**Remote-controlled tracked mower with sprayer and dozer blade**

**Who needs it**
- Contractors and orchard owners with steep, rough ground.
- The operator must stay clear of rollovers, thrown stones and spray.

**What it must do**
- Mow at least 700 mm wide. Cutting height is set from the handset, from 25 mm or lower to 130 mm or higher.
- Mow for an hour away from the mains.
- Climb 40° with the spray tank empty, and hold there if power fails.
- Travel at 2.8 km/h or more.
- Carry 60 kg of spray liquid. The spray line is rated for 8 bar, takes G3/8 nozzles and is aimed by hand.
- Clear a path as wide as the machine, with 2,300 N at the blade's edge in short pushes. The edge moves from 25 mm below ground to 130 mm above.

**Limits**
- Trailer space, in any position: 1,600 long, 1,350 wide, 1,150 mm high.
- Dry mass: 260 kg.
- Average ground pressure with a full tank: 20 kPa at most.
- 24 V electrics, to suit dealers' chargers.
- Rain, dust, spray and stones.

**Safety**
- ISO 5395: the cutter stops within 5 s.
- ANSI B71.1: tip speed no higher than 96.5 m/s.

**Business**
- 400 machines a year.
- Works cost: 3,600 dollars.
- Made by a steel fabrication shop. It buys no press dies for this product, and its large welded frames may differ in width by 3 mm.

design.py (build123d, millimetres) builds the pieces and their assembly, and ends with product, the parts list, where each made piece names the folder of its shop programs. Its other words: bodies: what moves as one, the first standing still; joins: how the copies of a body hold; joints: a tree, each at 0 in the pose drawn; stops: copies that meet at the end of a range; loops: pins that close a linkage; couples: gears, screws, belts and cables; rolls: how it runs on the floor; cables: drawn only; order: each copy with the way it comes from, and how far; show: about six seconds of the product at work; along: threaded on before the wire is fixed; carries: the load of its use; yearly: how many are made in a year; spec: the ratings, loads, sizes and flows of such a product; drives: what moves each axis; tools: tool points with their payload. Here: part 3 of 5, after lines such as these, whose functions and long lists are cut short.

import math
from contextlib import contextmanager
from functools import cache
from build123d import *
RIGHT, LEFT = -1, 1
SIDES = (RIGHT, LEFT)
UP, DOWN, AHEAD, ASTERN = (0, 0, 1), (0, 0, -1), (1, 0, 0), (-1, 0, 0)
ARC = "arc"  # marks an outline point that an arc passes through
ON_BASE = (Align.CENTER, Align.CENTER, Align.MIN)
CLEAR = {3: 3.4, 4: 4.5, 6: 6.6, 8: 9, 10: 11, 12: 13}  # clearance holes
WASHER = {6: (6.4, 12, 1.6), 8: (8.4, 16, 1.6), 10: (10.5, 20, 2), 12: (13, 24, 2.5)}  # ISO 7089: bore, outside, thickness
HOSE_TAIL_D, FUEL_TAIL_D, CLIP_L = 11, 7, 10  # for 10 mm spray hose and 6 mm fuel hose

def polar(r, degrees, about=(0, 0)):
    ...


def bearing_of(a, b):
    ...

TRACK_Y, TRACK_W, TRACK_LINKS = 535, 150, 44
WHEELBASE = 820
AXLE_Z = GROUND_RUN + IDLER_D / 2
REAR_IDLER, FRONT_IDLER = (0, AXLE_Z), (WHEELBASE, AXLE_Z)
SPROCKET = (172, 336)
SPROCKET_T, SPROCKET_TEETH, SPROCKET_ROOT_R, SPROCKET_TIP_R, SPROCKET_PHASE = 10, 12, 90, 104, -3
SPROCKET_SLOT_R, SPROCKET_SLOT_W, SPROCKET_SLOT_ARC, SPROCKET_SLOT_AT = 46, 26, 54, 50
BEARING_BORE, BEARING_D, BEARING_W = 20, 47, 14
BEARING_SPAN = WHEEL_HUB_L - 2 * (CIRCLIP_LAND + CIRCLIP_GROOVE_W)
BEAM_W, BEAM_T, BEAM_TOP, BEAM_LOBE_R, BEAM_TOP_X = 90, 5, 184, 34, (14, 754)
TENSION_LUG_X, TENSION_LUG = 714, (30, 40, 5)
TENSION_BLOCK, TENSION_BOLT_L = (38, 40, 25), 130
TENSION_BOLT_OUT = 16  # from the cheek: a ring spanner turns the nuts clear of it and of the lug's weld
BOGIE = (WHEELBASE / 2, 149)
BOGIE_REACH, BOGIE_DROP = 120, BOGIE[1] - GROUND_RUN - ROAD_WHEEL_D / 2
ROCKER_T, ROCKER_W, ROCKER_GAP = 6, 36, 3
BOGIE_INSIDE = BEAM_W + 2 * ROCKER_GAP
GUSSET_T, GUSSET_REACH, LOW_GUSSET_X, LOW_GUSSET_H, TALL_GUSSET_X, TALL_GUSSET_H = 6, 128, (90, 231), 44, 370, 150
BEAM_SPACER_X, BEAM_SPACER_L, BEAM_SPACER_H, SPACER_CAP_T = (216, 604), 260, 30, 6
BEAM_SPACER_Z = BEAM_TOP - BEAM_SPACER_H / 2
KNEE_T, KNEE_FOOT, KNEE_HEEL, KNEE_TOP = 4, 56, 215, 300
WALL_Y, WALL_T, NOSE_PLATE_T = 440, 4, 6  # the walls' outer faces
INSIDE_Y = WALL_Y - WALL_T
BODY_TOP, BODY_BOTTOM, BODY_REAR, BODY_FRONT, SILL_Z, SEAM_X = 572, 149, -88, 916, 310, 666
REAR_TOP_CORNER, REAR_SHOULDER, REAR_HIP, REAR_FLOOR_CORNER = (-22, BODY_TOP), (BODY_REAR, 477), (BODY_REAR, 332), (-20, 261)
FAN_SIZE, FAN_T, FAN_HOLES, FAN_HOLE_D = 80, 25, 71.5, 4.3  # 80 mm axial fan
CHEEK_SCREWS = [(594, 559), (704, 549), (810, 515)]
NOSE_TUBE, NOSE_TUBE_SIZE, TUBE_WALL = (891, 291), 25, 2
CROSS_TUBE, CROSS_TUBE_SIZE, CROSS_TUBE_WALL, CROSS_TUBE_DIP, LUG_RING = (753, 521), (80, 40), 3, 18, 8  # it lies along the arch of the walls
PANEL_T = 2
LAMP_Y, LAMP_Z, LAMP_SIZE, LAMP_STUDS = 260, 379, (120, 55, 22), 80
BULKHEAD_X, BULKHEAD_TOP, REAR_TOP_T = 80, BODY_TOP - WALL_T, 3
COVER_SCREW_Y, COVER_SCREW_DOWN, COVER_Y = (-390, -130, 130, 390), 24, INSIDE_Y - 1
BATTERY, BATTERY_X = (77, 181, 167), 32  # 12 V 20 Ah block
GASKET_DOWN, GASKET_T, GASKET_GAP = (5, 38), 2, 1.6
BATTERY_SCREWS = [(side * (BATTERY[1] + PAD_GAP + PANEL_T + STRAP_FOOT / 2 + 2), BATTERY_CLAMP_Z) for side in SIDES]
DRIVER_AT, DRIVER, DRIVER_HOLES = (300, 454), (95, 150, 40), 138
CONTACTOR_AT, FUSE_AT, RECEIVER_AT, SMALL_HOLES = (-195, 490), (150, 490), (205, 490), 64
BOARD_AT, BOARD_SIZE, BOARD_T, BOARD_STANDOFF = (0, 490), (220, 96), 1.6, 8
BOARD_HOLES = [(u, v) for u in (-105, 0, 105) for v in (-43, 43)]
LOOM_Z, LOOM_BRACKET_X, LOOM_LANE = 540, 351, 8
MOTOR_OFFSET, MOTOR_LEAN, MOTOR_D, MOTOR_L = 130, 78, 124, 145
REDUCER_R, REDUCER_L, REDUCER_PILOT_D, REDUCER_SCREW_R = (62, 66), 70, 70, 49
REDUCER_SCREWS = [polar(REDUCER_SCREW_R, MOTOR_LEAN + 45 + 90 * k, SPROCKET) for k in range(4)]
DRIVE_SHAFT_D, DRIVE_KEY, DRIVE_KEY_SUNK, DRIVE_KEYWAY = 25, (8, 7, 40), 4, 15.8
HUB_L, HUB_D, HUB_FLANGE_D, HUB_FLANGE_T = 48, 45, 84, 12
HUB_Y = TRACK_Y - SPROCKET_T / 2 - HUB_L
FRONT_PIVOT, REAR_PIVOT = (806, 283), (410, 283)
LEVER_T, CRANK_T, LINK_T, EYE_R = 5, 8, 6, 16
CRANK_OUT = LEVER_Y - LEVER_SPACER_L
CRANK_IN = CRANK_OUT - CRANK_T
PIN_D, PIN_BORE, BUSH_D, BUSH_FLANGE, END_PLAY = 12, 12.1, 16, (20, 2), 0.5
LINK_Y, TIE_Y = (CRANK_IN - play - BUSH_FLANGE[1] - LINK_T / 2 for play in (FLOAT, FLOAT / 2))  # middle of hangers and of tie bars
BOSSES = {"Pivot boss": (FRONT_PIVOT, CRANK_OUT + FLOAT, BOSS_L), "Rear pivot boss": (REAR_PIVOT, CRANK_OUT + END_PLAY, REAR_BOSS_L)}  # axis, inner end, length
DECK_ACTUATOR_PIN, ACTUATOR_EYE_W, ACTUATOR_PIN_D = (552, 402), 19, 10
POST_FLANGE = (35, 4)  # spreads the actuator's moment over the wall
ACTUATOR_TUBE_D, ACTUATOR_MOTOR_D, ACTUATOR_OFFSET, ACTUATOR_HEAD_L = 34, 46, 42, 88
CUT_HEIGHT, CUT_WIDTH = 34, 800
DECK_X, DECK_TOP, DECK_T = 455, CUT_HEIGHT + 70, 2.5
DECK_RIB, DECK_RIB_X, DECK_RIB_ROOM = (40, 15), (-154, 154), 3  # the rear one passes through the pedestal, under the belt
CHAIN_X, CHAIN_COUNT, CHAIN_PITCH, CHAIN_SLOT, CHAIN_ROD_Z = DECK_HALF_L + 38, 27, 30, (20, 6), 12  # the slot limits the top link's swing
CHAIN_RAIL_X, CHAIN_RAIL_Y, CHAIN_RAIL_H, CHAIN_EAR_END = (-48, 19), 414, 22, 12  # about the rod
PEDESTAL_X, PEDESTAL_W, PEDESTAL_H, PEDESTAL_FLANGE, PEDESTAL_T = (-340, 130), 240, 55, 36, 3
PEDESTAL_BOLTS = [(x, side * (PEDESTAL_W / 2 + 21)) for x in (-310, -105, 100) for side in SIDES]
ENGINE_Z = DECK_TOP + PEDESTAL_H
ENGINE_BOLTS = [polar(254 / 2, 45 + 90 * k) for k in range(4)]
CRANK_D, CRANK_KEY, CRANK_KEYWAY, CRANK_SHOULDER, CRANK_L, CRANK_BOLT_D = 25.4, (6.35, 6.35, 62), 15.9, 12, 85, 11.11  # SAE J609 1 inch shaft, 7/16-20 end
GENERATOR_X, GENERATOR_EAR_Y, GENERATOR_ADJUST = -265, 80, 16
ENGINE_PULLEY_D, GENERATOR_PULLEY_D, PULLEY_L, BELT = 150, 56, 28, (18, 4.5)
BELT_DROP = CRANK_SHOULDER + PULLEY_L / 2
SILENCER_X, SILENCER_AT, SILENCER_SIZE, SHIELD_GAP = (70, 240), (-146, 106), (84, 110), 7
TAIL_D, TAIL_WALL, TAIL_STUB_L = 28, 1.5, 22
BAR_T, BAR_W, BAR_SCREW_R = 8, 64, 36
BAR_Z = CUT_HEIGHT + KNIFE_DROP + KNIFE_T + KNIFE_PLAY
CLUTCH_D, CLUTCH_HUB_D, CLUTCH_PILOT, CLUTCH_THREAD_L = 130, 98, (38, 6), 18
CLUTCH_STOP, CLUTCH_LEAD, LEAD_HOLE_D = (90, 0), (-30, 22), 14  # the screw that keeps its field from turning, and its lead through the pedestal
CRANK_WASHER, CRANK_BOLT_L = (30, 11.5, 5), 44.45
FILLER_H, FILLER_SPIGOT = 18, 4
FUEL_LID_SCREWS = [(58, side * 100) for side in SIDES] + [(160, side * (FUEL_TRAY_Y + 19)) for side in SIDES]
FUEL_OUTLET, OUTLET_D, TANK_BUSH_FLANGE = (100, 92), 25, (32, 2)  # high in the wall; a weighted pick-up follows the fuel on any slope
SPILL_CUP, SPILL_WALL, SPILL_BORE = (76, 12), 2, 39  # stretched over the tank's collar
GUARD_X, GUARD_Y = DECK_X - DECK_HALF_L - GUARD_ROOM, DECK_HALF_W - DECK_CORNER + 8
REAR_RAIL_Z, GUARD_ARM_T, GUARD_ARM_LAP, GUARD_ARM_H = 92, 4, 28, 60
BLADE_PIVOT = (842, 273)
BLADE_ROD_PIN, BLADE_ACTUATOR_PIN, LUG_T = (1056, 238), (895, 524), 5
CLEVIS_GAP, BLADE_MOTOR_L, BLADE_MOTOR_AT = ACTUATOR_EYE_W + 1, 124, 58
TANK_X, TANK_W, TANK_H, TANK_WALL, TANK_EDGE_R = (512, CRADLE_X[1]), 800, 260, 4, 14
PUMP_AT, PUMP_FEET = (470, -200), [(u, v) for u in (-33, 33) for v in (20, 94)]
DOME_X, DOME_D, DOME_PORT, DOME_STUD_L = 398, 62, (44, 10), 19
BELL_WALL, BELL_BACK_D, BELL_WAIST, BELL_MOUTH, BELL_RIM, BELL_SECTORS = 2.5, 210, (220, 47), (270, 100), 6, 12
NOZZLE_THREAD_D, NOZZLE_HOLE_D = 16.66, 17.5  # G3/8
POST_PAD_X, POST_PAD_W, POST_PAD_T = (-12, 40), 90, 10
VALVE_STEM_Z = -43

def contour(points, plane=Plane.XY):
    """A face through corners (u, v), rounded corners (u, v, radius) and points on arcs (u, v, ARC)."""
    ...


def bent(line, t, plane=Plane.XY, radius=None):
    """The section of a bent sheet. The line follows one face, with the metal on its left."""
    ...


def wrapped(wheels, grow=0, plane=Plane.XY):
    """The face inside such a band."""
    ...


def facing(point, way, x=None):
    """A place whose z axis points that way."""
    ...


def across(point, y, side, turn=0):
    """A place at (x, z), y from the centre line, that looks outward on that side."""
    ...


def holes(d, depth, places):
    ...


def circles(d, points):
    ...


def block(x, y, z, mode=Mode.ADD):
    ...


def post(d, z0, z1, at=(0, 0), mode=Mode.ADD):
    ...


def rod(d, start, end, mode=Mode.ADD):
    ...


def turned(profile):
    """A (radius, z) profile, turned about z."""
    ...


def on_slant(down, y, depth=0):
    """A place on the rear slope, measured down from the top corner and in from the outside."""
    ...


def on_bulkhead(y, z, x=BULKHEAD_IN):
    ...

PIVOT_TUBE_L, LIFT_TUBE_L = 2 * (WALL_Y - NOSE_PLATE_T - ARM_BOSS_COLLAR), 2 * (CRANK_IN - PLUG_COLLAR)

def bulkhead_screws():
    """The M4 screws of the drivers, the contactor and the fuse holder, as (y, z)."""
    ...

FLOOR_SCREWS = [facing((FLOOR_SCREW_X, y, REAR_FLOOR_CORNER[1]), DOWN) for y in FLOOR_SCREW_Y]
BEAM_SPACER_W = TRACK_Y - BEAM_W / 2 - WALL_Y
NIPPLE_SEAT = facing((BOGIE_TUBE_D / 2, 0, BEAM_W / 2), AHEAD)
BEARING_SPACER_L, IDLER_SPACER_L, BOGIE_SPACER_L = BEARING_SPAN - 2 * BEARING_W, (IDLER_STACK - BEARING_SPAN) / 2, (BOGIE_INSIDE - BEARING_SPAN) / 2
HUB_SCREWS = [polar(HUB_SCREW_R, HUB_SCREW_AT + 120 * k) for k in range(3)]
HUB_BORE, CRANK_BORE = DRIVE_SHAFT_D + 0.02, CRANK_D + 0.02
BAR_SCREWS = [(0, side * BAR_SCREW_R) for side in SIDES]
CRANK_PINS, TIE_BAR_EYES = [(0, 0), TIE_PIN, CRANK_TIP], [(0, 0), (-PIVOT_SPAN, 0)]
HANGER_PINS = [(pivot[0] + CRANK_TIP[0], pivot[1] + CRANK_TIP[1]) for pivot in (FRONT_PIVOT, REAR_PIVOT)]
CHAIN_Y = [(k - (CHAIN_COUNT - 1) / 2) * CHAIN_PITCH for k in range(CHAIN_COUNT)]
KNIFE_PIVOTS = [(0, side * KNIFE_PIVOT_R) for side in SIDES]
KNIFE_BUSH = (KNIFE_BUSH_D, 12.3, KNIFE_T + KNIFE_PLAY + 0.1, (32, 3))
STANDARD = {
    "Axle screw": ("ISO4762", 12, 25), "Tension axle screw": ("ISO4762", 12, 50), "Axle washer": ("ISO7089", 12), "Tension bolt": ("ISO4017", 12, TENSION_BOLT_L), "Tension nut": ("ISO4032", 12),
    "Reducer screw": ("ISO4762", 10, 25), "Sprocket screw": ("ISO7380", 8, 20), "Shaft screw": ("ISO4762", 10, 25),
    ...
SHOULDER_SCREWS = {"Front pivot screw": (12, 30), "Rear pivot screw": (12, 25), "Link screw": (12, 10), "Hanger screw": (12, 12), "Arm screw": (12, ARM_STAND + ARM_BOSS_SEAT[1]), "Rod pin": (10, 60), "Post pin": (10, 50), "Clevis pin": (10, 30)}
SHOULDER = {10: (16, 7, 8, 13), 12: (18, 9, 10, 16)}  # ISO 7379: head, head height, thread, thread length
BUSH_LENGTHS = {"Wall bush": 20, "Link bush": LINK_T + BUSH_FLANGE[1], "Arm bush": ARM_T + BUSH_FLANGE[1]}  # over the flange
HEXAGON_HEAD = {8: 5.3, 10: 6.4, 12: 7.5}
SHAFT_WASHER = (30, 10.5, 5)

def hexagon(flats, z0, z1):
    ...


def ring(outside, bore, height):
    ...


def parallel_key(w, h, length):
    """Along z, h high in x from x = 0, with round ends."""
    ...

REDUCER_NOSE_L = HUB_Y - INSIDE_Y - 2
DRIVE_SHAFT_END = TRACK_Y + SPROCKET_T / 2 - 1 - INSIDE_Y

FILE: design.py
DRIVE_KEY_Z = HUB_Y - INSIDE_Y + HUB_L / 2
REDUCER_TAPS = [polar(REDUCER_SCREW_R, 45 + 90 * k) for k in range(4)]


def make_reducer():
    """The mounting face is z = 0; the motor lies toward +x."""
    with BuildPart() as part:
        extrude(wrapped([((0, 0), REDUCER_R[0]), ((MOTOR_OFFSET, 0), REDUCER_R[1])]), REDUCER_L, dir=(0, 0, -1))
        fillet(part.edges().group_by(Axis.Z)[0] + part.edges().group_by(Axis.Z)[-1], 4)
        revolve(contour([(0, 0), (REDUCER_PILOT_D / 2, 0), (REDUCER_PILOT_D / 2, 12), (30, 18), (30, REDUCER_NOSE_L - 2), (28, REDUCER_NOSE_L), (0, REDUCER_NOSE_L)], Plane.XZ), Axis.Z)
        post(30.1, -50, REDUCER_NOSE_L, mode=Mode.SUBTRACT)
        post(60.2, -50.1, -19.9, mode=Mode.SUBTRACT)
        post(110, -REDUCER_L, 0, (MOTOR_OFFSET, 0), Mode.SUBTRACT)
        holes(10, 22, REDUCER_TAPS)
    return part.part


def make_drive_motor():
    with BuildPart() as part:
        post(110, -REDUCER_L, -5)
        post(36, -5, -2)
        post(MOTOR_D, -REDUCER_L - MOTOR_L, -REDUCER_L)
    return part.part


def make_motor_brake():
    z = -REDUCER_L - MOTOR_L
    return turned([(0, z), (REDUCER_R[1], z), (REDUCER_R[1], z - 16, 4), (50, z - 16), (50, z - 48, 6), (0, z - 48)])


def make_drive_shaft():
    shoulder, r = HUB_Y - INSIDE_Y, DRIVE_SHAFT_D / 2
    with BuildPart() as part:
        revolve(contour([(0, -50), (30, -50), (30, -20), (15, -20), (15, shoulder), (r, shoulder), (r, DRIVE_SHAFT_END - 1), (r - 1, DRIVE_SHAFT_END), (0, DRIVE_SHAFT_END)], Plane.XZ), Axis.Z)
        with Locations((r - DRIVE_KEY_SUNK, 0, DRIVE_KEY_Z)):
            add(parallel_key(*DRIVE_KEY), mode=Mode.SUBTRACT)
        holes(10, 28, [(0, 0, DRIVE_SHAFT_END)])
    return part.part


def actuator_head(motor_l, motor_at):
    """Rear eye, gear case and motor. The pin runs along y at the origin, and the rod along +x."""
    motor = polar(ACTUATOR_OFFSET, motor_at)
    with BuildPart() as part:
        extrude(wrapped([((0, 0), 20), (motor, ACTUATOR_MOTOR_D / 2 + 1)], plane=Plane.YZ.offset(20)), ACTUATOR_HEAD_L - 20, dir=(1, 0, 0))
        rod(ACTUATOR_MOTOR_D, (ACTUATOR_HEAD_L, *motor), (ACTUATOR_HEAD_L + motor_l, *motor))
        fillet(part.edges().group_by(Axis.X)[-1], 5)
        extrude(contour([(0, 11), (-11, 0, ARC), (0, -11), (21, -11), (21, 11)], Plane.XZ), ACTUATOR_EYE_W / 2, both=True)
        rod(ACTUATOR_PIN_D + 0.1, (0, -12, 0), (0, 12, 0), Mode.SUBTRACT)
        rod(ACTUATOR_TUBE_D, (50, 0, 0), (ACTUATOR_HEAD_L, 0, 0), Mode.SUBTRACT)
    return part.part


def actuator_tube(closed, stroke, nose):
    end = closed - nose
    with BuildPart() as part:
        rod(ACTUATOR_TUBE_D, (50, 0, 0), (end, 0, 0))
        rod(26.2, (end - 22 - stroke, 0, 0), (end - 12, 0, 0), Mode.SUBTRACT)
        rod(ACTUATOR_EYE_W + 0.1, (end - 12, 0, 0), (end, 0, 0), Mode.SUBTRACT)
    return part.part

def actuator_rod(closed, stroke, nose):
    """The pin runs along y at the origin; the nut's collar stops it at both ends."""
    end = -nose - stroke - 22
    with BuildPart() as part:
        rod(ACTUATOR_EYE_W, (end, 0, 0), (11, 0, 0))
        rod(26, (end, 0, 0), (end + 10, 0, 0))
        rod(ACTUATOR_PIN_D + 0.1, (0, -12, 0), (0, 12, 0), Mode.SUBTRACT)
    return part.part


ENGINE_COWL_Z = 172
FUEL_PUMP, FUEL_PUMP_D, CARBURETTOR = (20, 118, 118), 44, (150, 84, 118)  # where their hoses end


def make_engine_block():
    """Sump, crankcase, finned cylinder, starter, oil filler and fuel pump, about the crankshaft on the mounting face."""
    with BuildPart() as part:
        with BuildSketch():
            RectangleRounded(216, 216, 20)
        extrude(amount=48)
        post(200, 48, ENGINE_COWL_Z)
        block((60, 222), (-46, 46), (66, ENGINE_COWL_Z))
        with Locations(*[(112 + 15 * k, 0, 114) for k in range(7)]):
            Box(5, 136, 116)
        with BuildSketch(Plane.YZ.offset(222)), Locations((0, 116)):
            RectangleRounded(104, 90, 18)
        extrude(amount=38, taper=8)
        post(64, 52, ENGINE_COWL_Z, (-50, -112))
        rod(26, (-62, 84, 40), (-92, 160, 165))
        rod(40, (170, 40, 118), (170, 100, 118))
        rod(FUEL_PUMP_D, (FUEL_PUMP[0], 80, FUEL_PUMP[2]), FUEL_PUMP)
        rod(30, (170, -40, 110), (170, -104, 110))
        post(35.1, 0, 140, mode=Mode.SUBTRACT)
        post(120.2, 79.9, 120.1, mode=Mode.SUBTRACT)
        holes(10, 28, ENGINE_BOLTS)
    return part.part


def make_engine_cowl():
    """Fan cowl with its intake screen, and the air filter box."""
    def plan(z, less):
        return wrapped([((0, 0), 170 - less), ((170, 0), 82 - less)], plane=Plane.XY.offset(z))

    with BuildPart() as part:
        loft([plan(ENGINE_COWL_Z, 0), plan(240, 0), plan(272, 22)], ruled=True)
        post(220, 272, 288)
        with PolarLocations(68, 18):
            with Locations((0, 0, 288)):
                Box(62, 9, 16, mode=Mode.SUBTRACT)
        with BuildSketch(Plane.XY.offset(76)), Locations((176, 136)):
            RectangleRounded(130, 72, 16)
        extrude(amount=110)
        block((120, 200), (70, 120), (ENGINE_COWL_Z, 186))
    return part.part


def silencer_box():
    with BuildPart() as part:
        with BuildSketch(Plane.YZ.offset(SILENCER_X[0])), Locations(SILENCER_AT):
            RectangleRounded(*SILENCER_SIZE, 30)
        extrude(amount=SILENCER_X[1] - SILENCER_X[0])
        fillet(part.faces().filter_by(Axis.X).edges(), 10)
    return part.part


TAIL = facing((SILENCER_X[1], *SILENCER_AT), AHEAD)


def make_silencer():
    """With its outlet stub, and a slotted heat shield round its outer side."""
    (rear, front), (w, h), (y, z), r = SILENCER_X, SILENCER_SIZE, SILENCER_AT, 30
    with BuildPart() as part:
        with BuildSketch(Plane.YZ.offset(rear + 5)), Locations(SILENCER_AT):
            for gap, mode in ((SHIELD_GAP + 1, Mode.ADD), (SHIELD_GAP, Mode.SUBTRACT)):
                RectangleRounded(w + 2 * gap, h + 2 * gap, r + gap, mode=mode)
            with Locations((w - r, 0)):
                Rectangle(w, 2 * h, mode=Mode.SUBTRACT)
        extrude(amount=front - rear - 10)
        with Locations(((rear + front) / 2, y - w / 2 - SHIELD_GAP, z)), GridLocations(18, 0, 6, 1):
            Box(6, 4, h - 2 * r, mode=Mode.SUBTRACT)
        for x in (rear + 20, front - 20):
            rod(10, (x, y, z), (x, y - w / 2 - SHIELD_GAP, z))
        add(silencer_box())
        with Locations(TAIL):
            add(ring(TAIL_D, TAIL_D - 2 * TAIL_WALL, TAIL_STUB_L))
    return part.part


def make_spark_arrester():
    """Its band clamp lies under z = 0, on the silencer's stub."""
    r = TAIL_D / 2
    with BuildPart() as part:
        add(turned([(r, -16), (r + 3, -16), (r + 3, -4), (r + 4, 0), (r + 4, 40), (0, 40), (0, 39), (r + 3, 39), (r + 3, 2), (r - 1, 2), (r - 1, 0), (r, 0)]))
        with Locations((0, 0, 21)), PolarLocations(r + 3.5, 12):
            Box(4, 3, 28, mode=Mode.SUBTRACT)
    return part.part


CRANK_KEY_Z, CRANK_KEY_SEAT = -CRANK_SHOULDER - 2 - CRANK_KEY[2] / 2, CRANK_D / 2 - 3.3


def make_crankshaft():
    r = CRANK_D / 2
    with BuildPart() as part:
        revolve(contour([(0, 138), (17.5, 138), (17.5, 120), (60, 120), (60, 80), (17.5, 80), (17.5, -CRANK_SHOULDER), (r, -CRANK_SHOULDER), (r, 1 - CRANK_L), (r - 1, -CRANK_L), (0, -CRANK_L)], Plane.XZ), Axis.Z)
        with Locations((CRANK_KEY_SEAT, 0, CRANK_KEY_Z)):
            add(parallel_key(*CRANK_KEY), mode=Mode.SUBTRACT)
        holes(CRANK_BOLT_D, 36, [(0, 0, -CRANK_L)])
    return part.part


def pulley_rim(d):
    """From the top flange down to the bottom one, under the mounting face."""
    top, bottom, half = -CRANK_SHOULDER, -CRANK_SHOULDER - PULLEY_L, BELT[0] / 2 + 0.5
    return [(d / 2 + 3, top - 2), (d / 2 + 3, half - BELT_DROP), (d / 2, half - BELT_DROP), (d / 2, -half - BELT_DROP), (d / 2 + 3, -half - BELT_DROP), (d / 2 + 3, bottom + 2)]


def make_engine_pulley():
    top, bottom, bore, rim = -CRANK_SHOULDER, -CRANK_SHOULDER - PULLEY_L, CRANK_BORE / 2, ENGINE_PULLEY_D / 2 - 8
    with BuildPart() as part:
        revolve(contour([(bore, top), (24, top), (24, top - 10), (rim, top - 10), (rim, top - 2), *pulley_rim(ENGINE_PULLEY_D), (rim, bottom + 2), (rim, bottom + 10), (24, bottom + 10), (24, bottom), (bore, bottom)], Plane.XZ), Axis.Z)
        block((0, CRANK_KEYWAY), (-CRANK_KEY[0] / 2, CRANK_KEY[0] / 2), (bottom, top), Mode.SUBTRACT)
    return part.part


CLUTCH_TOP, CLUTCH_FACE, CLUTCH_END = -CRANK_SHOULDER - PULLEY_L, -74, BAR_Z + BAR_T - ENGINE_Z
CLUTCH_SLEEVE_D, CLUTCH_COLLAR_D, CLUTCH_DISC_D, CLUTCH_DISC_T, CLUTCH_GAP = 35, 50, 120, 7, 0.3
CLUTCH_COLLARS = [(-60, -48), (-90, -78)]
CLUTCH_TAB_Z, CLUTCH_LEAD_Z = -PEDESTAL_H - DECK_T - 2, DECK_TOP + 6


def clutch_bearing(collar):
    post(CLUTCH_COLLAR_D + 0.2, collar[0] - 0.1, collar[1] + 0.1, mode=Mode.SUBTRACT)


def make_clutch_rotor():
    """Keyed to the crankshaft; the crank bolt clamps its sleeve and the pulley against the shaft's shoulder."""
    with BuildPart() as part:
        post(CLUTCH_SLEEVE_D, CLUTCH_COLLARS[1][0], CLUTCH_TOP)
        post(CRANK_WASHER[0], CLUTCH_END, CLUTCH_TOP)
        post(CLUTCH_DISC_D, CLUTCH_FACE, CLUTCH_FACE + CLUTCH_DISC_T)
        for collar in CLUTCH_COLLARS:
            post(CLUTCH_COLLAR_D, *collar)
        post(CRANK_BORE, -CRANK_L - 2, CLUTCH_TOP, mode=Mode.SUBTRACT)
        post(CRANK_WASHER[1], CLUTCH_END, CLUTCH_TOP, mode=Mode.SUBTRACT)
        block((0, CRANK_KEYWAY), (-CRANK_KEY[0] / 2, CRANK_KEY[0] / 2), (-CRANK_L, CLUTCH_TOP), Mode.SUBTRACT)
    return part.part


def make_clutch_field():
    """Coil housing, brake ring and torque tab. Without current, leaf springs press the hub's armature down on the brake ring."""
    r, disc, brake = CLUTCH_D / 2, CLUTCH_DISC_D / 2 + 1, CLUTCH_FACE - CLUTCH_GAP - CLUTCH_DISC_T
    bore, coil, top = CLUTCH_SLEEVE_D / 2 + 0.05, CLUTCH_FACE + CLUTCH_DISC_T + CLUTCH_GAP, CLUTCH_TOP - 4
    with BuildPart() as part:
        add(turned([(bore, top), (r, top, 3), (r, brake - 3), (CLUTCH_HUB_D / 2 + 2, brake - 3), (CLUTCH_HUB_D / 2 + 2, brake), (disc, brake), (disc, coil), (bore, coil)]))
        clutch_bearing(CLUTCH_COLLARS[0])
        with BuildSketch(Plane.XY.offset(CLUTCH_TAB_Z)):
            add(contour([(r - 8, -24), (CLUTCH_STOP[0] + 14, -14, 6), (CLUTCH_STOP[0] + 14, 14, 6), (r - 8, 24)]))
            with Locations(CLUTCH_STOP):
                SlotCenterToCenter(4, 13.2, mode=Mode.SUBTRACT)
        extrude(amount=-4)
    return part.part


def make_clutch_hub():
    """Armature and output flange, with the cutter bar's pilot and two M10 holes."""
    with BuildPart() as part:
        post(CLUTCH_DISC_D, CLUTCH_FACE - CLUTCH_DISC_T, CLUTCH_FACE)
        post(CLUTCH_HUB_D, CLUTCH_END, CLUTCH_FACE)
        post(CLUTCH_PILOT[0], CLUTCH_END - CLUTCH_PILOT[1], CLUTCH_END)
        post(CLUTCH_SLEEVE_D + 0.1, CLUTCH_COLLARS[1][0], CLUTCH_FACE, mode=Mode.SUBTRACT)
        post(CRANK_WASHER[0] + 2, CLUTCH_END - CLUTCH_PILOT[1], CLUTCH_FACE, mode=Mode.SUBTRACT)
        clutch_bearing(CLUTCH_COLLARS[1])
        holes(10, CLUTCH_THREAD_L, [(*p, CLUTCH_END) for p in BAR_SCREWS])
    return part.part


GENERATOR_EAR_T = 10


def make_generator():
    with BuildPart() as part:
        revolve(contour([(0, 0), (62, 0), (62, 34), (59, 34), (59, 70), (62, 70), (62, 104, 10), (46, 104), (46, 122, 5), (0, 122)], Plane.XZ), Axis.Z)
        extrude(wrapped([((0, -GENERATOR_EAR_Y), 13), ((0, 0), 40), ((0, GENERATOR_EAR_Y), 13), ((0, 0), 40)]), GENERATOR_EAR_T, dir=(0, 0, 1))
        with PolarLocations(62, 12, 15):
            with Locations((0, 0, 84)):
                Box(8, 12, 18, mode=Mode.SUBTRACT)
        holes(CLEAR[8], GENERATOR_EAR_T, [(0, side * GENERATOR_EAR_Y) for side in SIDES])
        post(17.1, 0, 100, mode=Mode.SUBTRACT)
        post(80.2, 29.9, 70.1, mode=Mode.SUBTRACT)
    return part.part


def make_generator_rotor():
    rim = pulley_rim(GENERATOR_PULLEY_D)
    return turned([(0, 98), (8.5, 98), (8.5, 70), (40, 70), (40, 30), (8.5, 30), (8.5, rim[0][1]), *rim, (0, rim[-1][1])])


def make_generator_belt():
    wheels = [((0, 0), ENGINE_PULLEY_D / 2), ((GENERATOR_X, 0), GENERATOR_PULLEY_D / 2)]
    with BuildPart() as part:
        extrude(wrapped(wheels, BELT[1]), BELT[0] / 2, both=True)
        extrude(wrapped(wheels), BELT[0], both=True, mode=Mode.SUBTRACT)
    return part.part


BATTERY_POSTS = [(-BATTERY[0] / 2 + 10, side * (BATTERY[1] / 2 - 12)) for side in SIDES]


def make_battery():
    with BuildPart() as part:
        Box(*BATTERY, align=ON_BASE)
        fillet(part.edges(), 4)
        for x, y in BATTERY_POSTS:
            block((x - 11, x + 12), (y - 13, y + 13), (BATTERY[2] - 14, BATTERY[2]), Mode.SUBTRACT)
            post(11, BATTERY[2] - 14, BATTERY[2] - 6, (x, y))
    return part.part


def footed(w, h, pitch):
    """The base plate of a unit, with a screw hole at each end."""
    block((-w / 2, w / 2), (-h / 2, h / 2), (0, 3))
    holes(CLEAR[4], 3, [(0, end * pitch / 2) for end in (-1, 1)])


def make_motor_driver():
    w, h, t = DRIVER
    with BuildPart() as part:
        footed(w, h, DRIVER_HOLES)
        block((-w / 2, w / 2), (14 - h / 2, h / 2 - 14), (3, t))
        with Locations((0, 0, t)), GridLocations(10, 0, 9, 1):
            Box(5, h, 18, mode=Mode.SUBTRACT)
    return part.part


def make_contactor():
    with BuildPart() as part:
        footed(44, 76, SMALL_HOLES)
        post(44, 3, 54)
        for side in SIDES:
            post(8, 54, 66, (side * 12, 0))
    return part.part


def make_fuse_holder():
    with BuildPart() as part:
        footed(30, 76, SMALL_HOLES)
        block((-15, 15), (-25, 25), (3, 28))
    return part.part


def make_receiver():
    with BuildPart() as part:
        Box(34, 52, 16, align=ON_BASE)
        fillet(part.edges().filter_by(Axis.Z), 4)
    return part.part


def make_fan():
    with BuildPart() as part:
        with BuildSketch():
            RectangleRounded(FAN_SIZE, FAN_SIZE, 4)
            circles(FAN_SIZE - 4, [(0, 0)])
            with GridLocations(FAN_HOLES, FAN_HOLES, 2, 2):
                Circle(FAN_HOLE_D / 2, mode=Mode.SUBTRACT)
        extrude(amount=FAN_T)
        post(32, 2, FAN_T)
        block((-FAN_SIZE / 2, FAN_SIZE / 2), (-2, 2), (FAN_T - 2, FAN_T))
        with PolarLocations(25, 7):
            with Locations(Pos(0, 0, 11) * Rot(40, 0, 0)):
                Box(22, 20, 1.2)
    return part.part


PANEL_THREAD_D = 22


def panel_unit(head):
    """A unit for a 22 mm panel hole; its head stands on z = 0."""
    return turned([*head, (PANEL_THREAD_D / 2, 0), (PANEL_THREAD_D / 2, -16), (9.5, -16), (9.5, -40), (0, -40)])


def make_stop_button():
    return panel_unit([(0, 34), (20, 31, 3), (20, 22), (10, 20), (10, 12), (15, 12), (15, 0)])


def make_push_button():
    return panel_unit([(0, 12), (11, 12), (11, 10), (15, 10, 2), (15, 0)])


def make_key_switch():
    with BuildPart() as part:
        add(make_push_button())
        block((-1.2, 1.2), (-10, 10), (11, 32))
    return part.part


def make_antenna():
    return panel_unit([(0, 15), (23, 15, 8), (23, 0)])


def grommet(hole_d, sheet_t):
    """Closed by a membrane that is pierced for each cable, and seals round it."""
    hole, half, skin = hole_d / 2, sheet_t / 2, 0.4
    side = [(0, skin), (hole - 3, skin), (hole - 3, half + 2), (hole + 1.5, half + 2), (hole + 1.5, half), (hole, half)]
    return turned(side + [(r, -z) for r, z in side[::-1]])


def make_lamp():
    with BuildPart() as part:
        with BuildSketch():
            RectangleRounded(*LAMP_SIZE[:2], 16)
        extrude(amount=LAMP_SIZE[2])
        fillet(part.edges().group_by(Axis.Z)[-1], 6)
        for side in SIDES:
            post(6, -12, 0, (side * LAMP_STUDS / 2, 0))
    return part.part


def filler_neck(d, wall):
    """Threaded outside; its spigot is spin-welded into the tank's collar, whose rim is z = 0."""
    r, bore = d / 2, d / 2 - wall - 2.5
    return turned([(bore, -FILLER_SPIGOT), (r - wall, -FILLER_SPIGOT), (r - wall, 0), (r, 0), (r, FILLER_H - 1), (r - 1, FILLER_H), (bore, FILLER_H)])


def screw_cap(neck, grip):
    """Stands on the neck's rim at z = 0, and reaches grip down over it."""
    r = neck / 2
    with BuildPart() as part:
        revolve(contour([(0, 4), (r + 4, 4, 2), (r + 4, -grip), (r, -grip), (r, 0), (0, 0)], Plane.XZ), Axis.Z)
        with Locations((0, 0, -grip)), PolarLocations(r + 4, 12):
            Cylinder(1.5, grip, align=ON_BASE)
    return part.part


SPILL_SPOUT = (0, SPILL_CUP[0] / 2 + CLIP_L + 2, SPILL_CUP[1] / 2)


def make_spill_cup():
    """Lies on the fuel lid and grips the tank's collar; what is spilt leaves by its spout."""
    neck, r, h, t = SPILL_BORE / 2, SPILL_CUP[0] / 2, SPILL_CUP[1], SPILL_WALL
    with BuildPart() as part:
        add(turned([(neck + 1, 0), (r, 0), (r, h), (r - t, h), (r - t, t), (neck + t, t), (neck + t, h / 2), (neck, h / 2), (neck, 1)]))
        rod(FUEL_TAIL_D, (0, r - t, SPILL_SPOUT[2]), SPILL_SPOUT)
        rod(FUEL_TAIL_D - 2, (0, r - 2 * t, SPILL_SPOUT[2]), SPILL_SPOUT, Mode.SUBTRACT)
    return part.part


TAIL_L = CLIP_L + 3


def pick_up(d, length, tail_d):
    """A hexagonal weight and sieve on the end of a soft hose, slim enough to pass the tank's bush. Its tail rises from z = 0, and it draws through the slots round its nose."""
    with BuildPart() as part:
        add(hexagon(d, -length, 0))
        post(d + 1.5, -length, 0, mode=Mode.INTERSECT)
        post(tail_d, 0, TAIL_L)
        post(tail_d - 3.6, 6 - length, TAIL_L, mode=Mode.SUBTRACT)
        with Locations((0, 0, 6 - length)), PolarLocations(0, 3):
            Box(2 * d, 1.5, length / 3, align=ON_BASE, mode=Mode.SUBTRACT)
    return part.part


TAP_SPIGOT_D, TAP_ELBOW_Z, BUSH_END = 20, 20, -TANK_WALL - 3
TAP_BARB = BUSH_END - 4
TAP_INNER_TAIL = (0, 0, TAP_BARB - TAIL_L)
FUEL_TAP, SPRAY_TAP = (18, 10, FUEL_TAIL_D), (32, 44, HOSE_TAIL_D)  # the strainer's bowl and its length, and both hose tails


def make_tank_bush():
    """Snaps into the tank's wall; the tap's spigot then squeezes it by a sixth."""
    hole, bore, (flange_d, flange_t) = OUTLET_D / 2, TAP_SPIGOT_D / 2 - 0.5, TANK_BUSH_FLANGE
    return turned([(bore, BUSH_END), (hole - 0.5, BUSH_END), (hole + 0.8, -TANK_WALL), (hole, -TANK_WALL), (hole, 0), (flange_d / 2, 0), (flange_d / 2, flange_t), (bore, flange_t)])


def tap_tail(bowl_l):
    return -30 - bowl_l, 0, TAP_ELBOW_Z


def tank_tap(bowl_d, bowl_l, tail_d):
    """A barbed spigot that ends in a tail for the pick-up's hose, a shut-off cock, and an elbow toward -x that holds the strainer."""
    r, seat, elbow, tip = TAP_SPIGOT_D / 2, TANK_BUSH_FLANGE[1], (0, 0, TAP_ELBOW_Z), TAP_INNER_TAIL[2]
    with BuildPart() as part:
        add(turned([(0, tip), (tail_d / 2, tip), (tail_d / 2, TAP_BARB), (r - 0.8, TAP_BARB), (r + 0.6, BUSH_END), (r, BUSH_END), (r, seat), (r + 4, seat), (r + 4, seat + 1.5), (8, seat + 1.5), (8, 26), (0, 26)]))
        block((-11, 11), (-2, 2), (26, 34))
        rod(bowl_d, (-12, 0, TAP_ELBOW_Z), (-12 - bowl_l, 0, TAP_ELBOW_Z))
        rod(tail_d, elbow, tap_tail(bowl_l))
        post(7.5, 0, 24, mode=Mode.SUBTRACT)
        post(tail_d - 3.6, tip, 0, mode=Mode.SUBTRACT)
        rod(tail_d - 3.6, elbow, tap_tail(bowl_l), Mode.SUBTRACT)
    return part.part


PUMP_AXIS_Z, PUMP_HEAD_Y = 33, (114, 184)
PUMP_MIDDLE = sum(PUMP_HEAD_Y) / 2
PUMP_PORT, PUMP_INLET, REGULATOR_AT = (-52, PUMP_MIDDLE - 22, 42), (0, PUMP_HEAD_Y[1] + 20, PUMP_AXIS_Z), (-17, PUMP_MIDDLE)


def make_pump():
    with BuildPart() as part:
        block((-39, 39), (8, 106), (0, 4))
        block((-14, 14), (8, 106), (4, 12))
        rod(54, (0, 0, PUMP_AXIS_Z), (0, PUMP_HEAD_Y[0], PUMP_AXIS_Z))
        fillet(part.edges().group_by(Axis.Y)[0], 6)
        block((-30, 30), PUMP_HEAD_Y, (4, 62))
        block((4, 30), (-16, 6), (20, 46))
        rod(HOSE_TAIL_D, (0, PUMP_HEAD_Y[1], PUMP_AXIS_Z), PUMP_INLET)
        rod(16, (-30, PUMP_MIDDLE, PUMP_PORT[2]), (PUMP_PORT[0] - 8, PUMP_MIDDLE, PUMP_PORT[2]))
        rod(HOSE_TAIL_D, (PUMP_PORT[0], PUMP_MIDDLE, PUMP_PORT[2]), PUMP_PORT)
        holes(CLEAR[4], 4, PUMP_FEET)
        rod(7, (0, PUMP_MIDDLE, PUMP_AXIS_Z), PUMP_INLET, Mode.SUBTRACT)
        rod(9, (0, PUMP_MIDDLE, PUMP_PORT[2]), (PUMP_PORT[0] - 5, PUMP_MIDDLE, PUMP_PORT[2]), Mode.SUBTRACT)
        rod(7, (PUMP_PORT[0], PUMP_MIDDLE, PUMP_PORT[2]), PUMP_PORT, Mode.SUBTRACT)
        post(12, 26, 50, (0, PUMP_MIDDLE), Mode.SUBTRACT)
        post(12, 50, 62, REGULATOR_AT, Mode.SUBTRACT)
    return part.part


def make_pump_regulator():
    """The pressure regulator that leans back from the pump's head."""
    with BuildPart() as part:
        extrude(contour([(-4, 62), (-8, 72), (-56, 112, 4), (-72, 94, 4), (-30, 62)], Plane.XZ.offset(-PUMP_MIDDLE)), 13, both=True)
        post(12, 53, 62, REGULATOR_AT)
    return part.part


DOME_INLET, DOME_OUTLET = (0, *DOME_PORT), (-DOME_PORT[0], 0, DOME_PORT[1])


def make_pressure_dome():
    r, centre = DOME_D / 2, 22
    with BuildPart() as part:
        revolve(contour([(0, centre + r), (r, centre, ARC), (math.sqrt(r * r - centre * centre), 0), (6, 0), (6, -DOME_STUD_L), (0, -DOME_STUD_L)], Plane.XZ), Axis.Z)
        post(DOME_D + 2, centre - 3, centre)
        post(10, centre + r - 2, centre + r + 9)
        for port in (DOME_INLET, DOME_OUTLET):
            rod(HOSE_TAIL_D, (0, 0, DOME_PORT[1]), port)
        rod(7, (3, 0, DOME_PORT[1]), DOME_OUTLET, Mode.SUBTRACT)
        rod(7, (0, -3, DOME_PORT[1]), DOME_INLET, Mode.SUBTRACT)
    return part.part


NOZZLE_TIP, NOZZLE_END, NOZZLE_NUT_T, VALVE_Z, HOSE_TAIL_Z = 72, -22, 6, (-11, -70), -86
VALVE_SEAL, VALVE_SEAL_GAP = (15, 9, 2.5), 2  # squeezed by a fifth when the valve is locked against the back nut


def make_nozzle():
    with BuildPart() as part:
        revolve(contour([(0, NOZZLE_TIP), (9, NOZZLE_TIP), (14, 62), (14, 40), (10, 38), (10, 12), (20, BELL_WALL + 3), (20, BELL_WALL), (NOZZLE_THREAD_D / 2, BELL_WALL), (NOZZLE_THREAD_D / 2, NOZZLE_END), (0, NOZZLE_END)], Plane.XZ), Axis.Z)
        add(hexagon(24, 8, 20))
        post(9, NOZZLE_END, 66, mode=Mode.SUBTRACT)
        post(2, 66, NOZZLE_TIP, mode=Mode.SUBTRACT)
    return part.part


def make_nozzle_nut():
    with BuildPart() as part:
        add(hexagon(24, 0, NOZZLE_NUT_T))
        Hole(NOZZLE_THREAD_D / 2)
    return part.part


def make_valve():
    """Ball valve with its hose tail; the stem stands toward -x, beside the peg that stops the lever."""
    z = VALVE_STEM_Z
    with BuildPart() as part:
        add(hexagon(22, z + 14, VALVE_Z[0]))
        add(hexagon(22, VALVE_Z[1], z - 14))
        post(29, z - 14, z + 14)
        post(15, VALVE_Z[1] - 4, VALVE_Z[1])
        post(HOSE_TAIL_D, HOSE_TAIL_Z, VALVE_Z[1])
        rod(24, (0, 0, z), (-20, 0, z))
        block((-25, -20), (0, 3), (z + 8, z + 11))
        post(NOZZLE_THREAD_D, NOZZLE_END - VALVE_SEAL_GAP, VALVE_Z[0], mode=Mode.SUBTRACT)
        post(8, HOSE_TAIL_Z, VALVE_Z[0], mode=Mode.SUBTRACT)
        with Locations((0, 0, z)):
            Sphere(9.55, mode=Mode.SUBTRACT)
        rod(7.1, (0, 0, z), (-20, 0, z), Mode.SUBTRACT)
    return part.part


def make_valve_lever():
    """Ball, stem and lever, about the ball's centre."""
    with BuildPart() as part:
        Sphere(9.5)
        post(8, -10, 10, mode=Mode.SUBTRACT)
        rod(7, (-6, 0, 0), (-32, 0, 0))
        rod(15, (-21, 0, 0), (-25, 0, 0))
        block((-24, -21), (-3, 0), (0, 11))
        block((-24, -21), (0, 11), (-6, -3))
        extrude(bent([(-25.5, 7), (-25.5, -14), (-34, -31), (-31, -84)], 3, Plane.XZ), 7, both=True)
    return part.part


# ======== Where the copies go, and in what order
PLACES, BODIES, JOINS, ORDER = {}, {"chassis": []}, [], [[]]
HAND, BEAM_FACES = {RIGHT: "right", LEFT: "left"}, ("outer", "inner")
FLIP = Rot(180, 0, 0)


def copy(name, place, body="chassis"):
    PLACES.setdefault(name, []).append(place)
    BODIES.setdefault(body, []).append(f"{name}-{len(PLACES[name])}")
    return BODIES[body][-1]


def step(copies, way=None, travel=60, **how):
    ORDER[-1].append({"put": copies, **(how or {"from": [round(v, 6) for v in way], "travel": travel})} if ORDER[-1] else {"put": copies})
    return copies


def fit(name, *places, body="chassis", way=None, travel=60, **how):
    """Puts in copies of one piece; unless a way is given, each comes in along its own z axis."""
    names, ways = [copy(name, place, body) for place in places], {}
    for one, place in zip(names, places):
        ways.setdefault(tuple(round(v, 6) for v in way or Plane(place).z_dir), []).append(one)
    for direction, together in ways.items():
        step(together, direction, travel, **how)
    return names


def join(kind, these, *those):
    JOINS.extend([a, b, kind] for a in these for b in those)


def lifted(places, by):
    return [place * Pos(0, 0, by) for place in places]


def reversed_at(places, depth):
    """The same places on the far face, depth further in."""
    return [place * Pos(0, 0, -depth) * FLIP for place in places]


def washered(screw, places, d, body="chassis"):
    fit("Axle washer" if d == 12 else f"Washer M{d}", *places, body=body, travel=15)
    return fit(screw, *lifted(places, WASHER[d][2]), body=body, travel=(STANDARD.get(screw) or SHOULDER_SCREWS[screw])[-1] + 3)


def clinched(d, sheet, places):
    join("press", fit(f"Clinch nut M{d}", *places, travel=10), sheet)


@contextmanager
def aside(name, way=None, travel=300, **how):
    ORDER.append([])
    yield
    steps = ORDER.pop()
    ORDER[-1] += [{"group": name, "steps": steps}, {"put": ["@" + name], **(how or {"from": list(way), "travel": travel})}]


def at(point, y=0):
    return Pos(point[0], y, point[1])


def hose_clip(unit, place, tip, way, name="Hose clip", body="chassis"):
    """On the tail that ends at tip, in the unit's own coordinates."""
    join("crimp", fit(name, place * facing(tip, way) * Pos(0, 0, -CLIP_L), body=body, travel=CLIP_L + 2), unit)


def tapped_tank(vessel, name, tap, place, sieve_name, sieve, clip):
    """The suction hose is clipped to sieve and tap on the bench. The sieve is fed in through the bush, and the tap is pressed in behind it."""
    bush = fit("Tank bush", place, travel=12)
    join("snap", bush, vessel)
    off, out = place.position - sieve.position, Plane(place).z_dir
    with aside(sieve_name.lower(), path=[[0, 0, round(off.Z, 1)], [0, round(off.Y, 1), 0], [round(v * (abs(off.X) + 80)) for v in out]]):
        weight = fit(sieve_name, sieve)
        hose_clip(*weight, sieve, (0, 0, TAIL_L), UP, clip)
    join("rests", weight, vessel)
    with aside(name.lower(), [round(v) for v in out], 30):
        outlet = fit(name, place)
        hose_clip(*outlet, place, TAP_INNER_TAIL, DOWN, clip)
        hose_clip(*outlet, place, tap_tail(tap[1]), ASTERN, clip)
    join("press", outlet, *bush)


def plugged_tube(name, plug, length, point, body):
    tube = fit(name, at(point), body=body, way=UP)
    plugs = fit(plug, across(point, -length / 2, LEFT), body=body, way=(0, RIGHT, 0)) + fit(plug, across(point, -length / 2, RIGHT), body=body, way=(0, LEFT, 0))
    join("weld", plugs, *tube)
    return plugs


FRONT_RAIL = Pos(DECK_X + CHAIN_X, 0, DECK_TOP)
REAR_RAIL = Pos(GUARD_X - PANEL_T + CHAIN_RAIL_X[0], 0, REAR_RAIL_Z) * Rot(0, 0, 180)
CURTAINS = {"front": (FRONT_RAIL, "deck"), "rear": (REAR_RAIL, "chassis")}


def hang_curtain(end):
    """The chains go up through the rail's slots; the rod is threaded through their top links, and clamped to each ear between two nuts."""
    (rail, body), rod_l = CURTAINS[end], STANDARD["Chain rod"][2]
    ears = [rail * across((0, CHAIN_ROD_Z), CHAIN_RAIL_Y + PANEL_T, side) for side in SIDES]
    step([copy("Chain", rail * Pos(0, y, CHAIN_ROD_Z), f"{end} chain {k}") for k, y in enumerate(CHAIN_Y, 1)], DOWN, 30)
    fit("Rod nut", *reversed_at(ears, PANEL_T), body=body, travel=8)
    fit("Chain rod", rail * across((0, CHAIN_ROD_Z), rod_l / 2, LEFT), body=body, travel=rod_l + 5)
    fit("Lock nut M6", *ears, body=body, travel=15)


def weld_rear_guard(walls, box):
    knees = fit("Knee", *[Pos(BULKHEAD_X + KNEE_T / 2, side * INSIDE_Y, 0) * Rot(0, 0, -90 * side) for side in SIDES], way=AHEAD, travel=15)
    corners = [Pos(BULKHEAD_X + KNEE_T, side * INSIDE_Y, REAR_FLOOR_CORNER[1] + PANEL_T / 2) * Rot(180 * (side == LEFT), 0, 0) for side in SIDES]
    gussets = fit("Corner gusset", *corners, way=DOWN, travel=130)
    guard = fit("Rear guard", Pos(), way=DOWN, travel=220)
    rail = fit("Rear chain rail", REAR_RAIL, way=ASTERN)
    arms = fit("Guard arm", *[Pos(0, side * (CHAIN_RAIL_Y + PANEL_T + GUARD_ARM_T / 2), 0) for side in SIDES], way=DOWN, travel=130)
    join("weld", [box, *walls, *knees, *gussets, *rail], *guard)
    join("weld", arms, *rail)
    for wall, knee, gusset, arm in zip(walls, knees, gussets, arms):
        join("weld", [wall, box, gusset, arm], knee)
        join("weld", [gusset], wall)

def weld_chassis():
    """MIG welded in a jig, then powder coated."""
    walls = fit("Right side plate", Pos(0, -WALL_Y, 0), way=UP)
    noses = fit("Nose plate", Pos(0, NOSE_PLATE_T / 2 - WALL_Y, 0), way=DOWN, travel=100)
    with aside("rear box", (0, 1, 0), 100):
        box = fit("Rear box", Pos())
        clinched(6, *box, reversed_at(FLOOR_SCREWS + [on_bulkhead(*p) for p in BATTERY_SCREWS], PANEL_T))
        clinched(4, *box, reversed_at([on_bulkhead(*p) for p in bulkhead_screws()], PANEL_T))
        join("press", fit("Standoff", *[on_bulkhead(BOARD_AT[0] + u, BOARD_AT[1] + v, BULKHEAD_X) for u, v in BOARD_HOLES], way=AHEAD, travel=15), *box)
    with aside("rear top", UP, 60):
        top = fit("Rear top", Pos())
        clinched(6, *top, reversed_at([on_slant(COVER_SCREW_DOWN, y) for y in COVER_SCREW_Y], PANEL_T + GASKET_GAP + REAR_TOP_T) + reversed_at([Pos(*p, BODY_TOP) for p in FUEL_LID_SCREWS[:2]], REAR_TOP_T))
        join("weld", fit("Post pad", Pos(0, 0, BODY_TOP - REAR_TOP_T - POST_PAD_T / 2), way=DOWN), *top)
    with aside("cross tube", (0, 1, 0), 60):
        middle = at(CROSS_TUBE) * Rot(0, CROSS_TUBE_DIP, 0)
        cross = fit("Cross tube", middle)
        for side in SIDES:
            join("weld", fit("Actuator lug", middle * Pos(0, side * (CLEVIS_GAP + LUG_T) / 2, 0), way=(0, side, 0), travel=WALL_Y), *cross)
    nose = fit("Nose tube", at(NOSE_TUBE), way=(0, 1, 0))
    with aside("pivot tube", (0, 1, 0), 60):
        plugs = plugged_tube("Pivot tube", "Arm boss", PIVOT_TUBE_L, BLADE_PIVOT, "chassis")
    walls += fit("Left side plate", Pos(0, WALL_Y, 0), way=(0, 1, 0))
    noses += fit("Nose plate", Pos(0, WALL_Y - NOSE_PLATE_T / 2, 0), way=(0, 1, 0))
    join("weld", box + top + cross, *walls)
    join("weld", box, *top)
    join("weld", nose, *noses)
    weld_rear_guard(walls, *box)
    for side, wall, nose_plate, plug in zip(SIDES, walls, noses, plugs):
        out = (0, side, 0)
        join("weld", [wall, plug], nose_plate)
        join("weld", fit("Cheek nut", *reversed_at([across(p, WALL_Y, side) for p in CHEEK_SCREWS], WALL_T), travel=15), wall)
        join("weld", fit("Loom bracket", Pos(LOOM_BRACKET_X, side * INSIDE_Y, LOOM_Z) * Rot(0, 0, -90 * side), way=(0, -side, 0)), wall)
        for (boss, (point, y, _)), plate in zip(BOSSES.items(), (nose_plate, wall)):
            join("weld", fit(boss, across(point, y, side)), plate)
        join("weld", fit("Actuator post", across(DECK_ACTUATOR_PIN, INSIDE_Y - POST_FLANGE[1], side, 90) * FLIP), wall)
        spacers, caps = [], []
        for x in BEAM_SPACER_X:
            middle = Pos(x, side * (WALL_Y + BEAM_SPACER_W / 2), BEAM_SPACER_Z) * Rot(0, 0, 90)
            spacers += fit("Beam spacer", middle, way=out)
            caps += fit("Spacer cap", *[middle * Pos(0, end * (BEAM_SPACER_L + SPACER_CAP_T) / 2, 0) for end in (1, -1)], way=out)
            join("weld", caps[-2:], spacers[-1])
        with aside(f"{HAND[side]} beam", out, 100):
            beam = fit(f"{HAND[side].title()} track beam", Pos(0, side * TRACK_Y, 0), way=out)
            cheek = fit("Inner cheek", Pos(0, side * (TRACK_Y - (BEAM_W - BEAM_T) / 2), 0), way=(0, -side, 0))
            join("weld", cheek, *beam)
            join("weld", fit("Bogie tube", across(BOGIE, TRACK_Y - BEAM_W / 2, side, -90), travel=100), *beam, *cheek)
            for face, plate in ((side, beam), (-side, cheek)):
                join("weld", fit("Tension lug", Pos(TENSION_LUG_X, side * TRACK_Y + face * BEAM_W / 2, AXLE_Z) * Rot(0, 0, 90 * face), way=(0, face, 0)), *plate)
        gussets = fit("Low gusset", *[Pos(x, side * WALL_Y, BEAM_TOP) * Rot(0, 0, 90 * side) for x in LOW_GUSSET_X], way=out, travel=160)
        gussets += fit("Tall gusset", Pos(TALL_GUSSET_X, side * WALL_Y, BEAM_TOP) * Rot(0, 0, 90 * side), way=out, travel=160)
        join("weld", spacers + caps, *cheek)
        join("weld", spacers + caps[:-1], wall)
        join("weld", [spacers[-1], caps[-1]], nose_plate)
        join("weld", gussets, wall, *beam)


def build_wheel(name, place, wheel_body, axle_body, kind, way, travel):
    """On the bench. The axle goes through the first bearing, and then centres the spacer and the second."""
    with aside(wheel_body, way, travel):
        hub = fit(name, place, body=wheel_body)
        for end in (place, place * FLIP):
            seat = end * Pos(0, 0, BEARING_SPAN / 2 - BEARING_W)
            if end is not place:
                fit(f"{kind} axle", place, body=axle_body, travel=100)
                fit("Bearing spacer", end * Pos(0, 0, -BEARING_SPACER_L / 2), body=axle_body, travel=80)
            rings = step([copy("Bearing outer ring", seat, wheel_body), copy("Bearing inner ring", seat, axle_body)], Plane(end).z_dir, 40)
            join("press", rings[:1], *hub)
            join("snap", fit("Circlip", end * Pos(0, 0, BEARING_SPAN / 2), body=wheel_body, travel=15), *hub)
        fit(f"{kind} spacer", *lifted([place, place * FLIP], BEARING_SPAN / 2), body=axle_body, travel=30)


def both_faces(point, side, apart):
    """Two places that look away from the middle of a track."""
    return [facing((point[0], side * TRACK_Y + face * apart / 2, point[1]), (0, face, 0)) for face in SIDES]


ROAD_WHEELS = {"rear": (BOGIE[0] - BOGIE_REACH, BOGIE[1] - BOGIE_DROP), "front": (BOGIE[0] + BOGIE_REACH, BOGIE[1] - BOGIE_DROP)}


def fit_undercarriage(side):
    hand = HAND[side]
    bogie, slider, drive = f"{hand} bogie", f"{hand} tensioner", f"{hand} sprocket"
    build_wheel("Idler", across(REAR_IDLER, TRACK_Y, side), f"{hand} rear idler", "chassis", "Idler", ASTERN, 160)
    washered("Axle screw", both_faces(REAR_IDLER, side, BEAM_W), 12)
    build_wheel("Idler", across(FRONT_IDLER, TRACK_Y, side), f"{hand} front idler", slider, "Idler", AHEAD, 160)
    for which, face in zip(BEAM_FACES[::-side], both_faces(FRONT_IDLER, side, BEAM_W)):
        y = (face * Pos(0, 0, TENSION_BOLT_OUT)).position.Y
        with aside(f"{hand} {which} tension screw", AHEAD, 120):
            anchor = fit("Tension block", face, body=slider)
            join("weld", fit("Tension bolt", facing((WHEELBASE - TENSION_BLOCK[0] / 2 - HEXAGON_HEAD[12], y, AXLE_Z), AHEAD, UP), body=slider, way=ASTERN, travel=20), *anchor)
            fit("Tension nut", facing((TENSION_LUG_X + TENSION_LUG[2] / 2, y, AXLE_Z), AHEAD, UP), body=f"{hand} {which} jack nut", way=ASTERN, travel=75)
        fit("Tension nut", facing((TENSION_LUG_X - TENSION_LUG[2] / 2, y, AXLE_Z), ASTERN, UP), body=f"{hand} {which} lock nut")
        washered("Tension axle screw", lifted([face], TENSION_BLOCK[2]), 12, slider)
    tube = f"Bogie tube-{SIDES.index(side) + 1}"
    for face in both_faces(BOGIE, side, BEAM_W):
        join("press", fit("Bogie bush", face * FLIP, way=Plane(face).z_dir, travel=30), tube)
    fit("Grease nipple", PLACES["Bogie tube"][SIDES.index(side)] * NIPPLE_SEAT, travel=20)
    fit("Bogie axle", across(BOGIE, TRACK_Y, side), body=bogie, travel=110)
    for end, centre in ROAD_WHEELS.items():
        build_wheel("Road wheel", across(centre, TRACK_Y, side), f"{hand} {end} road wheel", bogie, "Bogie", DOWN, 120)
    fit("Rocker", *[at(BOGIE, side * TRACK_Y + face * (BOGIE_INSIDE + ROCKER_T) / 2) for face in SIDES], body=bogie, way=DOWN, travel=160)
    washered("Axle screw", [p for centre in (BOGIE, *ROAD_WHEELS.values()) for p in both_faces(centre, side, BOGIE_INSIDE + 2 * ROCKER_T)], 12, bogie)
    case, shaft = across(SPROCKET, INSIDE_Y, side, MOTOR_LEAN), across(SPROCKET, INSIDE_Y, side, SPROCKET_SLOT_AT)
    motor = case * Pos(MOTOR_OFFSET, 0, 0)
    step([copy("Reducer", case), copy("Drive motor", motor), copy("Motor brake", motor), copy("Drive shaft", shaft, drive)], path=[[0, -side * 140, 0], [0, 0, 330]])
    washered("Reducer screw", [across(p, WALL_Y, side) for p in REDUCER_SCREWS], 10)
    fit("Drive key", shaft * Pos(DRIVE_SHAFT_D / 2 - DRIVE_KEY_SUNK, 0, DRIVE_KEY_Z), body=drive, way=Plane(shaft).x_dir, travel=15)
    fit("Sprocket hub", shaft * Pos(0, 0, HUB_Y + HUB_L - INSIDE_Y) * FLIP, body=drive, way=(0, side, 0), travel=80)
    fit("Sprocket", at(SPROCKET, side * TRACK_Y), body=drive, way=(0, side, 0))
    face = TRACK_Y + SPROCKET_T / 2
    fit("Sprocket screw", *[across((SPROCKET[0] + u, SPROCKET[1] + v), face, side) for u, v in HUB_SCREWS], body=drive, travel=25)
    fit("Shaft washer", across(SPROCKET, face, side), body=drive, travel=15)
    fit("Shaft screw", across(SPROCKET, face + SHAFT_WASHER[2], side), body=drive, travel=30)


def on_lever(point, pivot=FRONT_PIVOT):
    return pivot[0] + point[0], pivot[1] + point[1]


def link_bushes(link, points, y, side, body, name="Link bush"):
    """Pressed in with the flange toward that side."""
    face = y + side * (BUSH_LENGTHS[name] - BUSH_FLANGE[1]) / 2
    join("press", fit(name, *[facing((x, face, z), (0, -side, 0)) for x, z in points], body=body, way=(0, side, 0), travel=15), link)


def build_deck():
    deck, engine = Pos(DECK_X, 0, DECK_TOP), Pos(DECK_X, 0, ENGINE_Z)
    plate = fit("Deck", deck, body="deck")
    hangers = fit("Deck hanger", *[deck * Pos(0, side * LINK_Y, 0) for side in SIDES], body="deck")
    skirt = fit("Deck skirt", deck, body="deck", way=DOWN, travel=90)
    ribs = fit("Deck rib", *[deck * Pos(x, 0, DECK_RIB[1] / 2) for x in DECK_RIB_X], body="deck")
    join("weld", skirt + hangers + ribs + fit("Chain rail", FRONT_RAIL, body="deck"), *plate)
    join("weld", ribs, *hangers)
    for side, hanger in zip(SIDES, hangers):
        link_bushes(hanger, HANGER_PINS, side * LINK_Y, side, "deck")
    hang_curtain("front")
    fit("Clutch stop screw", *reversed_at([deck * Pos(*CLUTCH_STOP)], DECK_T), body="deck", travel=20)
    fit("Lock nut M8", deck * Pos(*CLUTCH_STOP), body="deck", travel=20)
    with aside("engine set", UP, 150):
        pedestal = fit("Pedestal", deck, body="deck")
        join("snap", fit("Lead grommet", deck * across(CLUTCH_LEAD, (PEDESTAL_W - PEDESTAL_T) / 2, LEFT), body="deck", travel=15), *pedestal)
        step([copy("Engine block", engine, "deck"), copy("Engine cowl", engine, "deck"), copy("Silencer", engine, "deck"), copy("Crankshaft", engine, "crankshaft")], UP, 100)
        join("clamp", fit("Spark arrester", engine * TAIL * Pos(0, 0, TAIL_STUB_L), body="deck", travel=25), "Silencer-1")
        washered("Engine bolt", reversed_at([engine * Pos(*p) for p in ENGINE_BOLTS], PEDESTAL_T), 10, "deck")
        generator = engine * Pos(GENERATOR_X, 0, 0)
        step([copy("Generator", generator, "deck"), copy("Generator rotor", generator, "generator rotor")], UP, 60)
        ears = [generator * Pos(0, side * GENERATOR_EAR_Y, 0) for side in SIDES]
        washered("Generator bolt", reversed_at(ears, PEDESTAL_T), 8, "deck")
        fit("Lock nut M8", *lifted(ears, GENERATOR_EAR_T), body="deck", travel=15)
        fit("Crank key", engine * Pos(CRANK_KEY_SEAT, 0, CRANK_KEY_Z), body="crankshaft", way=AHEAD, travel=15)
        fit("Engine pulley", engine, body="crankshaft", way=DOWN, travel=90)
        fit("Generator belt", engine * Pos(0, 0, -BELT_DROP), body="deck", in_place="wound")  # an endless belt, laid over both pulleys with the generator slid in
    bolts = [deck * Pos(x, y, PEDESTAL_T) for x, y in PEDESTAL_BOLTS]
    fit("Deck bolt", *reversed_at(bolts, PEDESTAL_T + DECK_T), body="deck", travel=25)
    for side in SIDES:
        fit("Lock nut M8", *[bolt for bolt in bolts if side * bolt.position.Y > 0], body="deck", path=[[0, 0, 20], [0, side * 150, 0], [0, 0, 300]])
    step([copy("Clutch field", engine, "deck"), copy("Clutch rotor", engine, "crankshaft"), copy("Clutch hub", engine, "cutter")], DOWN, 100)
    fit("Crank washer", engine * Pos(0, 0, CLUTCH_END) * FLIP, body="crankshaft", travel=15)
    fit("Crank bolt", engine * Pos(0, 0, CLUTCH_END - CRANK_WASHER[2]) * FLIP, body="crankshaft", travel=70)
    bar = Pos(DECK_X, 0, BAR_Z)
    with aside("cutter", DOWN, 120):
        fit("Cutter bar", bar * Pos(0, 0, BAR_T / 2), body="cutter")
        for side, pivot in zip(SIDES, KNIFE_PIVOTS):
            fit("Knife", Pos(DECK_X, 0, CUT_HEIGHT) * Pos(*pivot) * Rot(0, 0, 90 * side), body=f"{HAND[side]} knife", way=DOWN, travel=20)
            fit("Knife bush", bar * Pos(*pivot, -KNIFE_BUSH[2]), body="cutter", way=DOWN, travel=20)
            fit("Knife bolt", bar * Pos(*pivot, -KNIFE_BUSH[2] - KNIFE_BUSH[3][1]) * FLIP, body="cutter", travel=35)
            fit("Lock nut M12", bar * Pos(*pivot, BAR_T), body="cutter", travel=20)
    washered("Bar bolt", [bar * Pos(*p) * FLIP for p in BAR_SCREWS], 10, "cutter")


def fit_actuator(name, body, start, end, y, roll, **how):
    """Head, tube and rod of one linear actuator, between two pins."""
    line = Rot(0, -bearing_of(start, end), 0) * Rot(roll, 0, 0)
    case, eye = at(start, y) * line, at(end, y) * line
    step([copy(f"{name} actuator head", case, f"{body} actuator"), copy(f"{name} actuator tube", case, f"{body} actuator"), copy(f"{name} actuator rod", eye, f"{body} rod")], **how)


def pinned(screw, place, body):
    """A shoulder screw with a washer and a lock nut on its thread."""
    d, length = SHOULDER_SCREWS[screw]
    fit(screw, place, body=body, travel=length + SHOULDER[d][3] + 3)
    far = reversed_at([place], length)
    fit("Washer M8", *far, body=body, travel=16)
    fit("Lock nut M8", *lifted(far, WASHER[8][2]), body=body, travel=16)


def link_screw(screw, pin, side, body):
    """Screwed from inboard through a crank and its welded nut."""
    fit(screw, across(pin, CRANK_IN - SHOULDER_SCREWS[screw][1], side) * FLIP, body=body, travel=32)


def fit_crank(name, pivot, side, body):
    with aside(f"{HAND[side]} {name.lower()} with nuts", (0, -side, 0), 60):
        plate = fit(name, at(pivot, side * (CRANK_OUT - CRANK_T / 2)), body=body)
        join("weld", fit("Weld nut", *[across(on_lever(p, pivot), CRANK_OUT, side) for p in CRANK_PINS[1:]], body=body, travel=10), *plate)
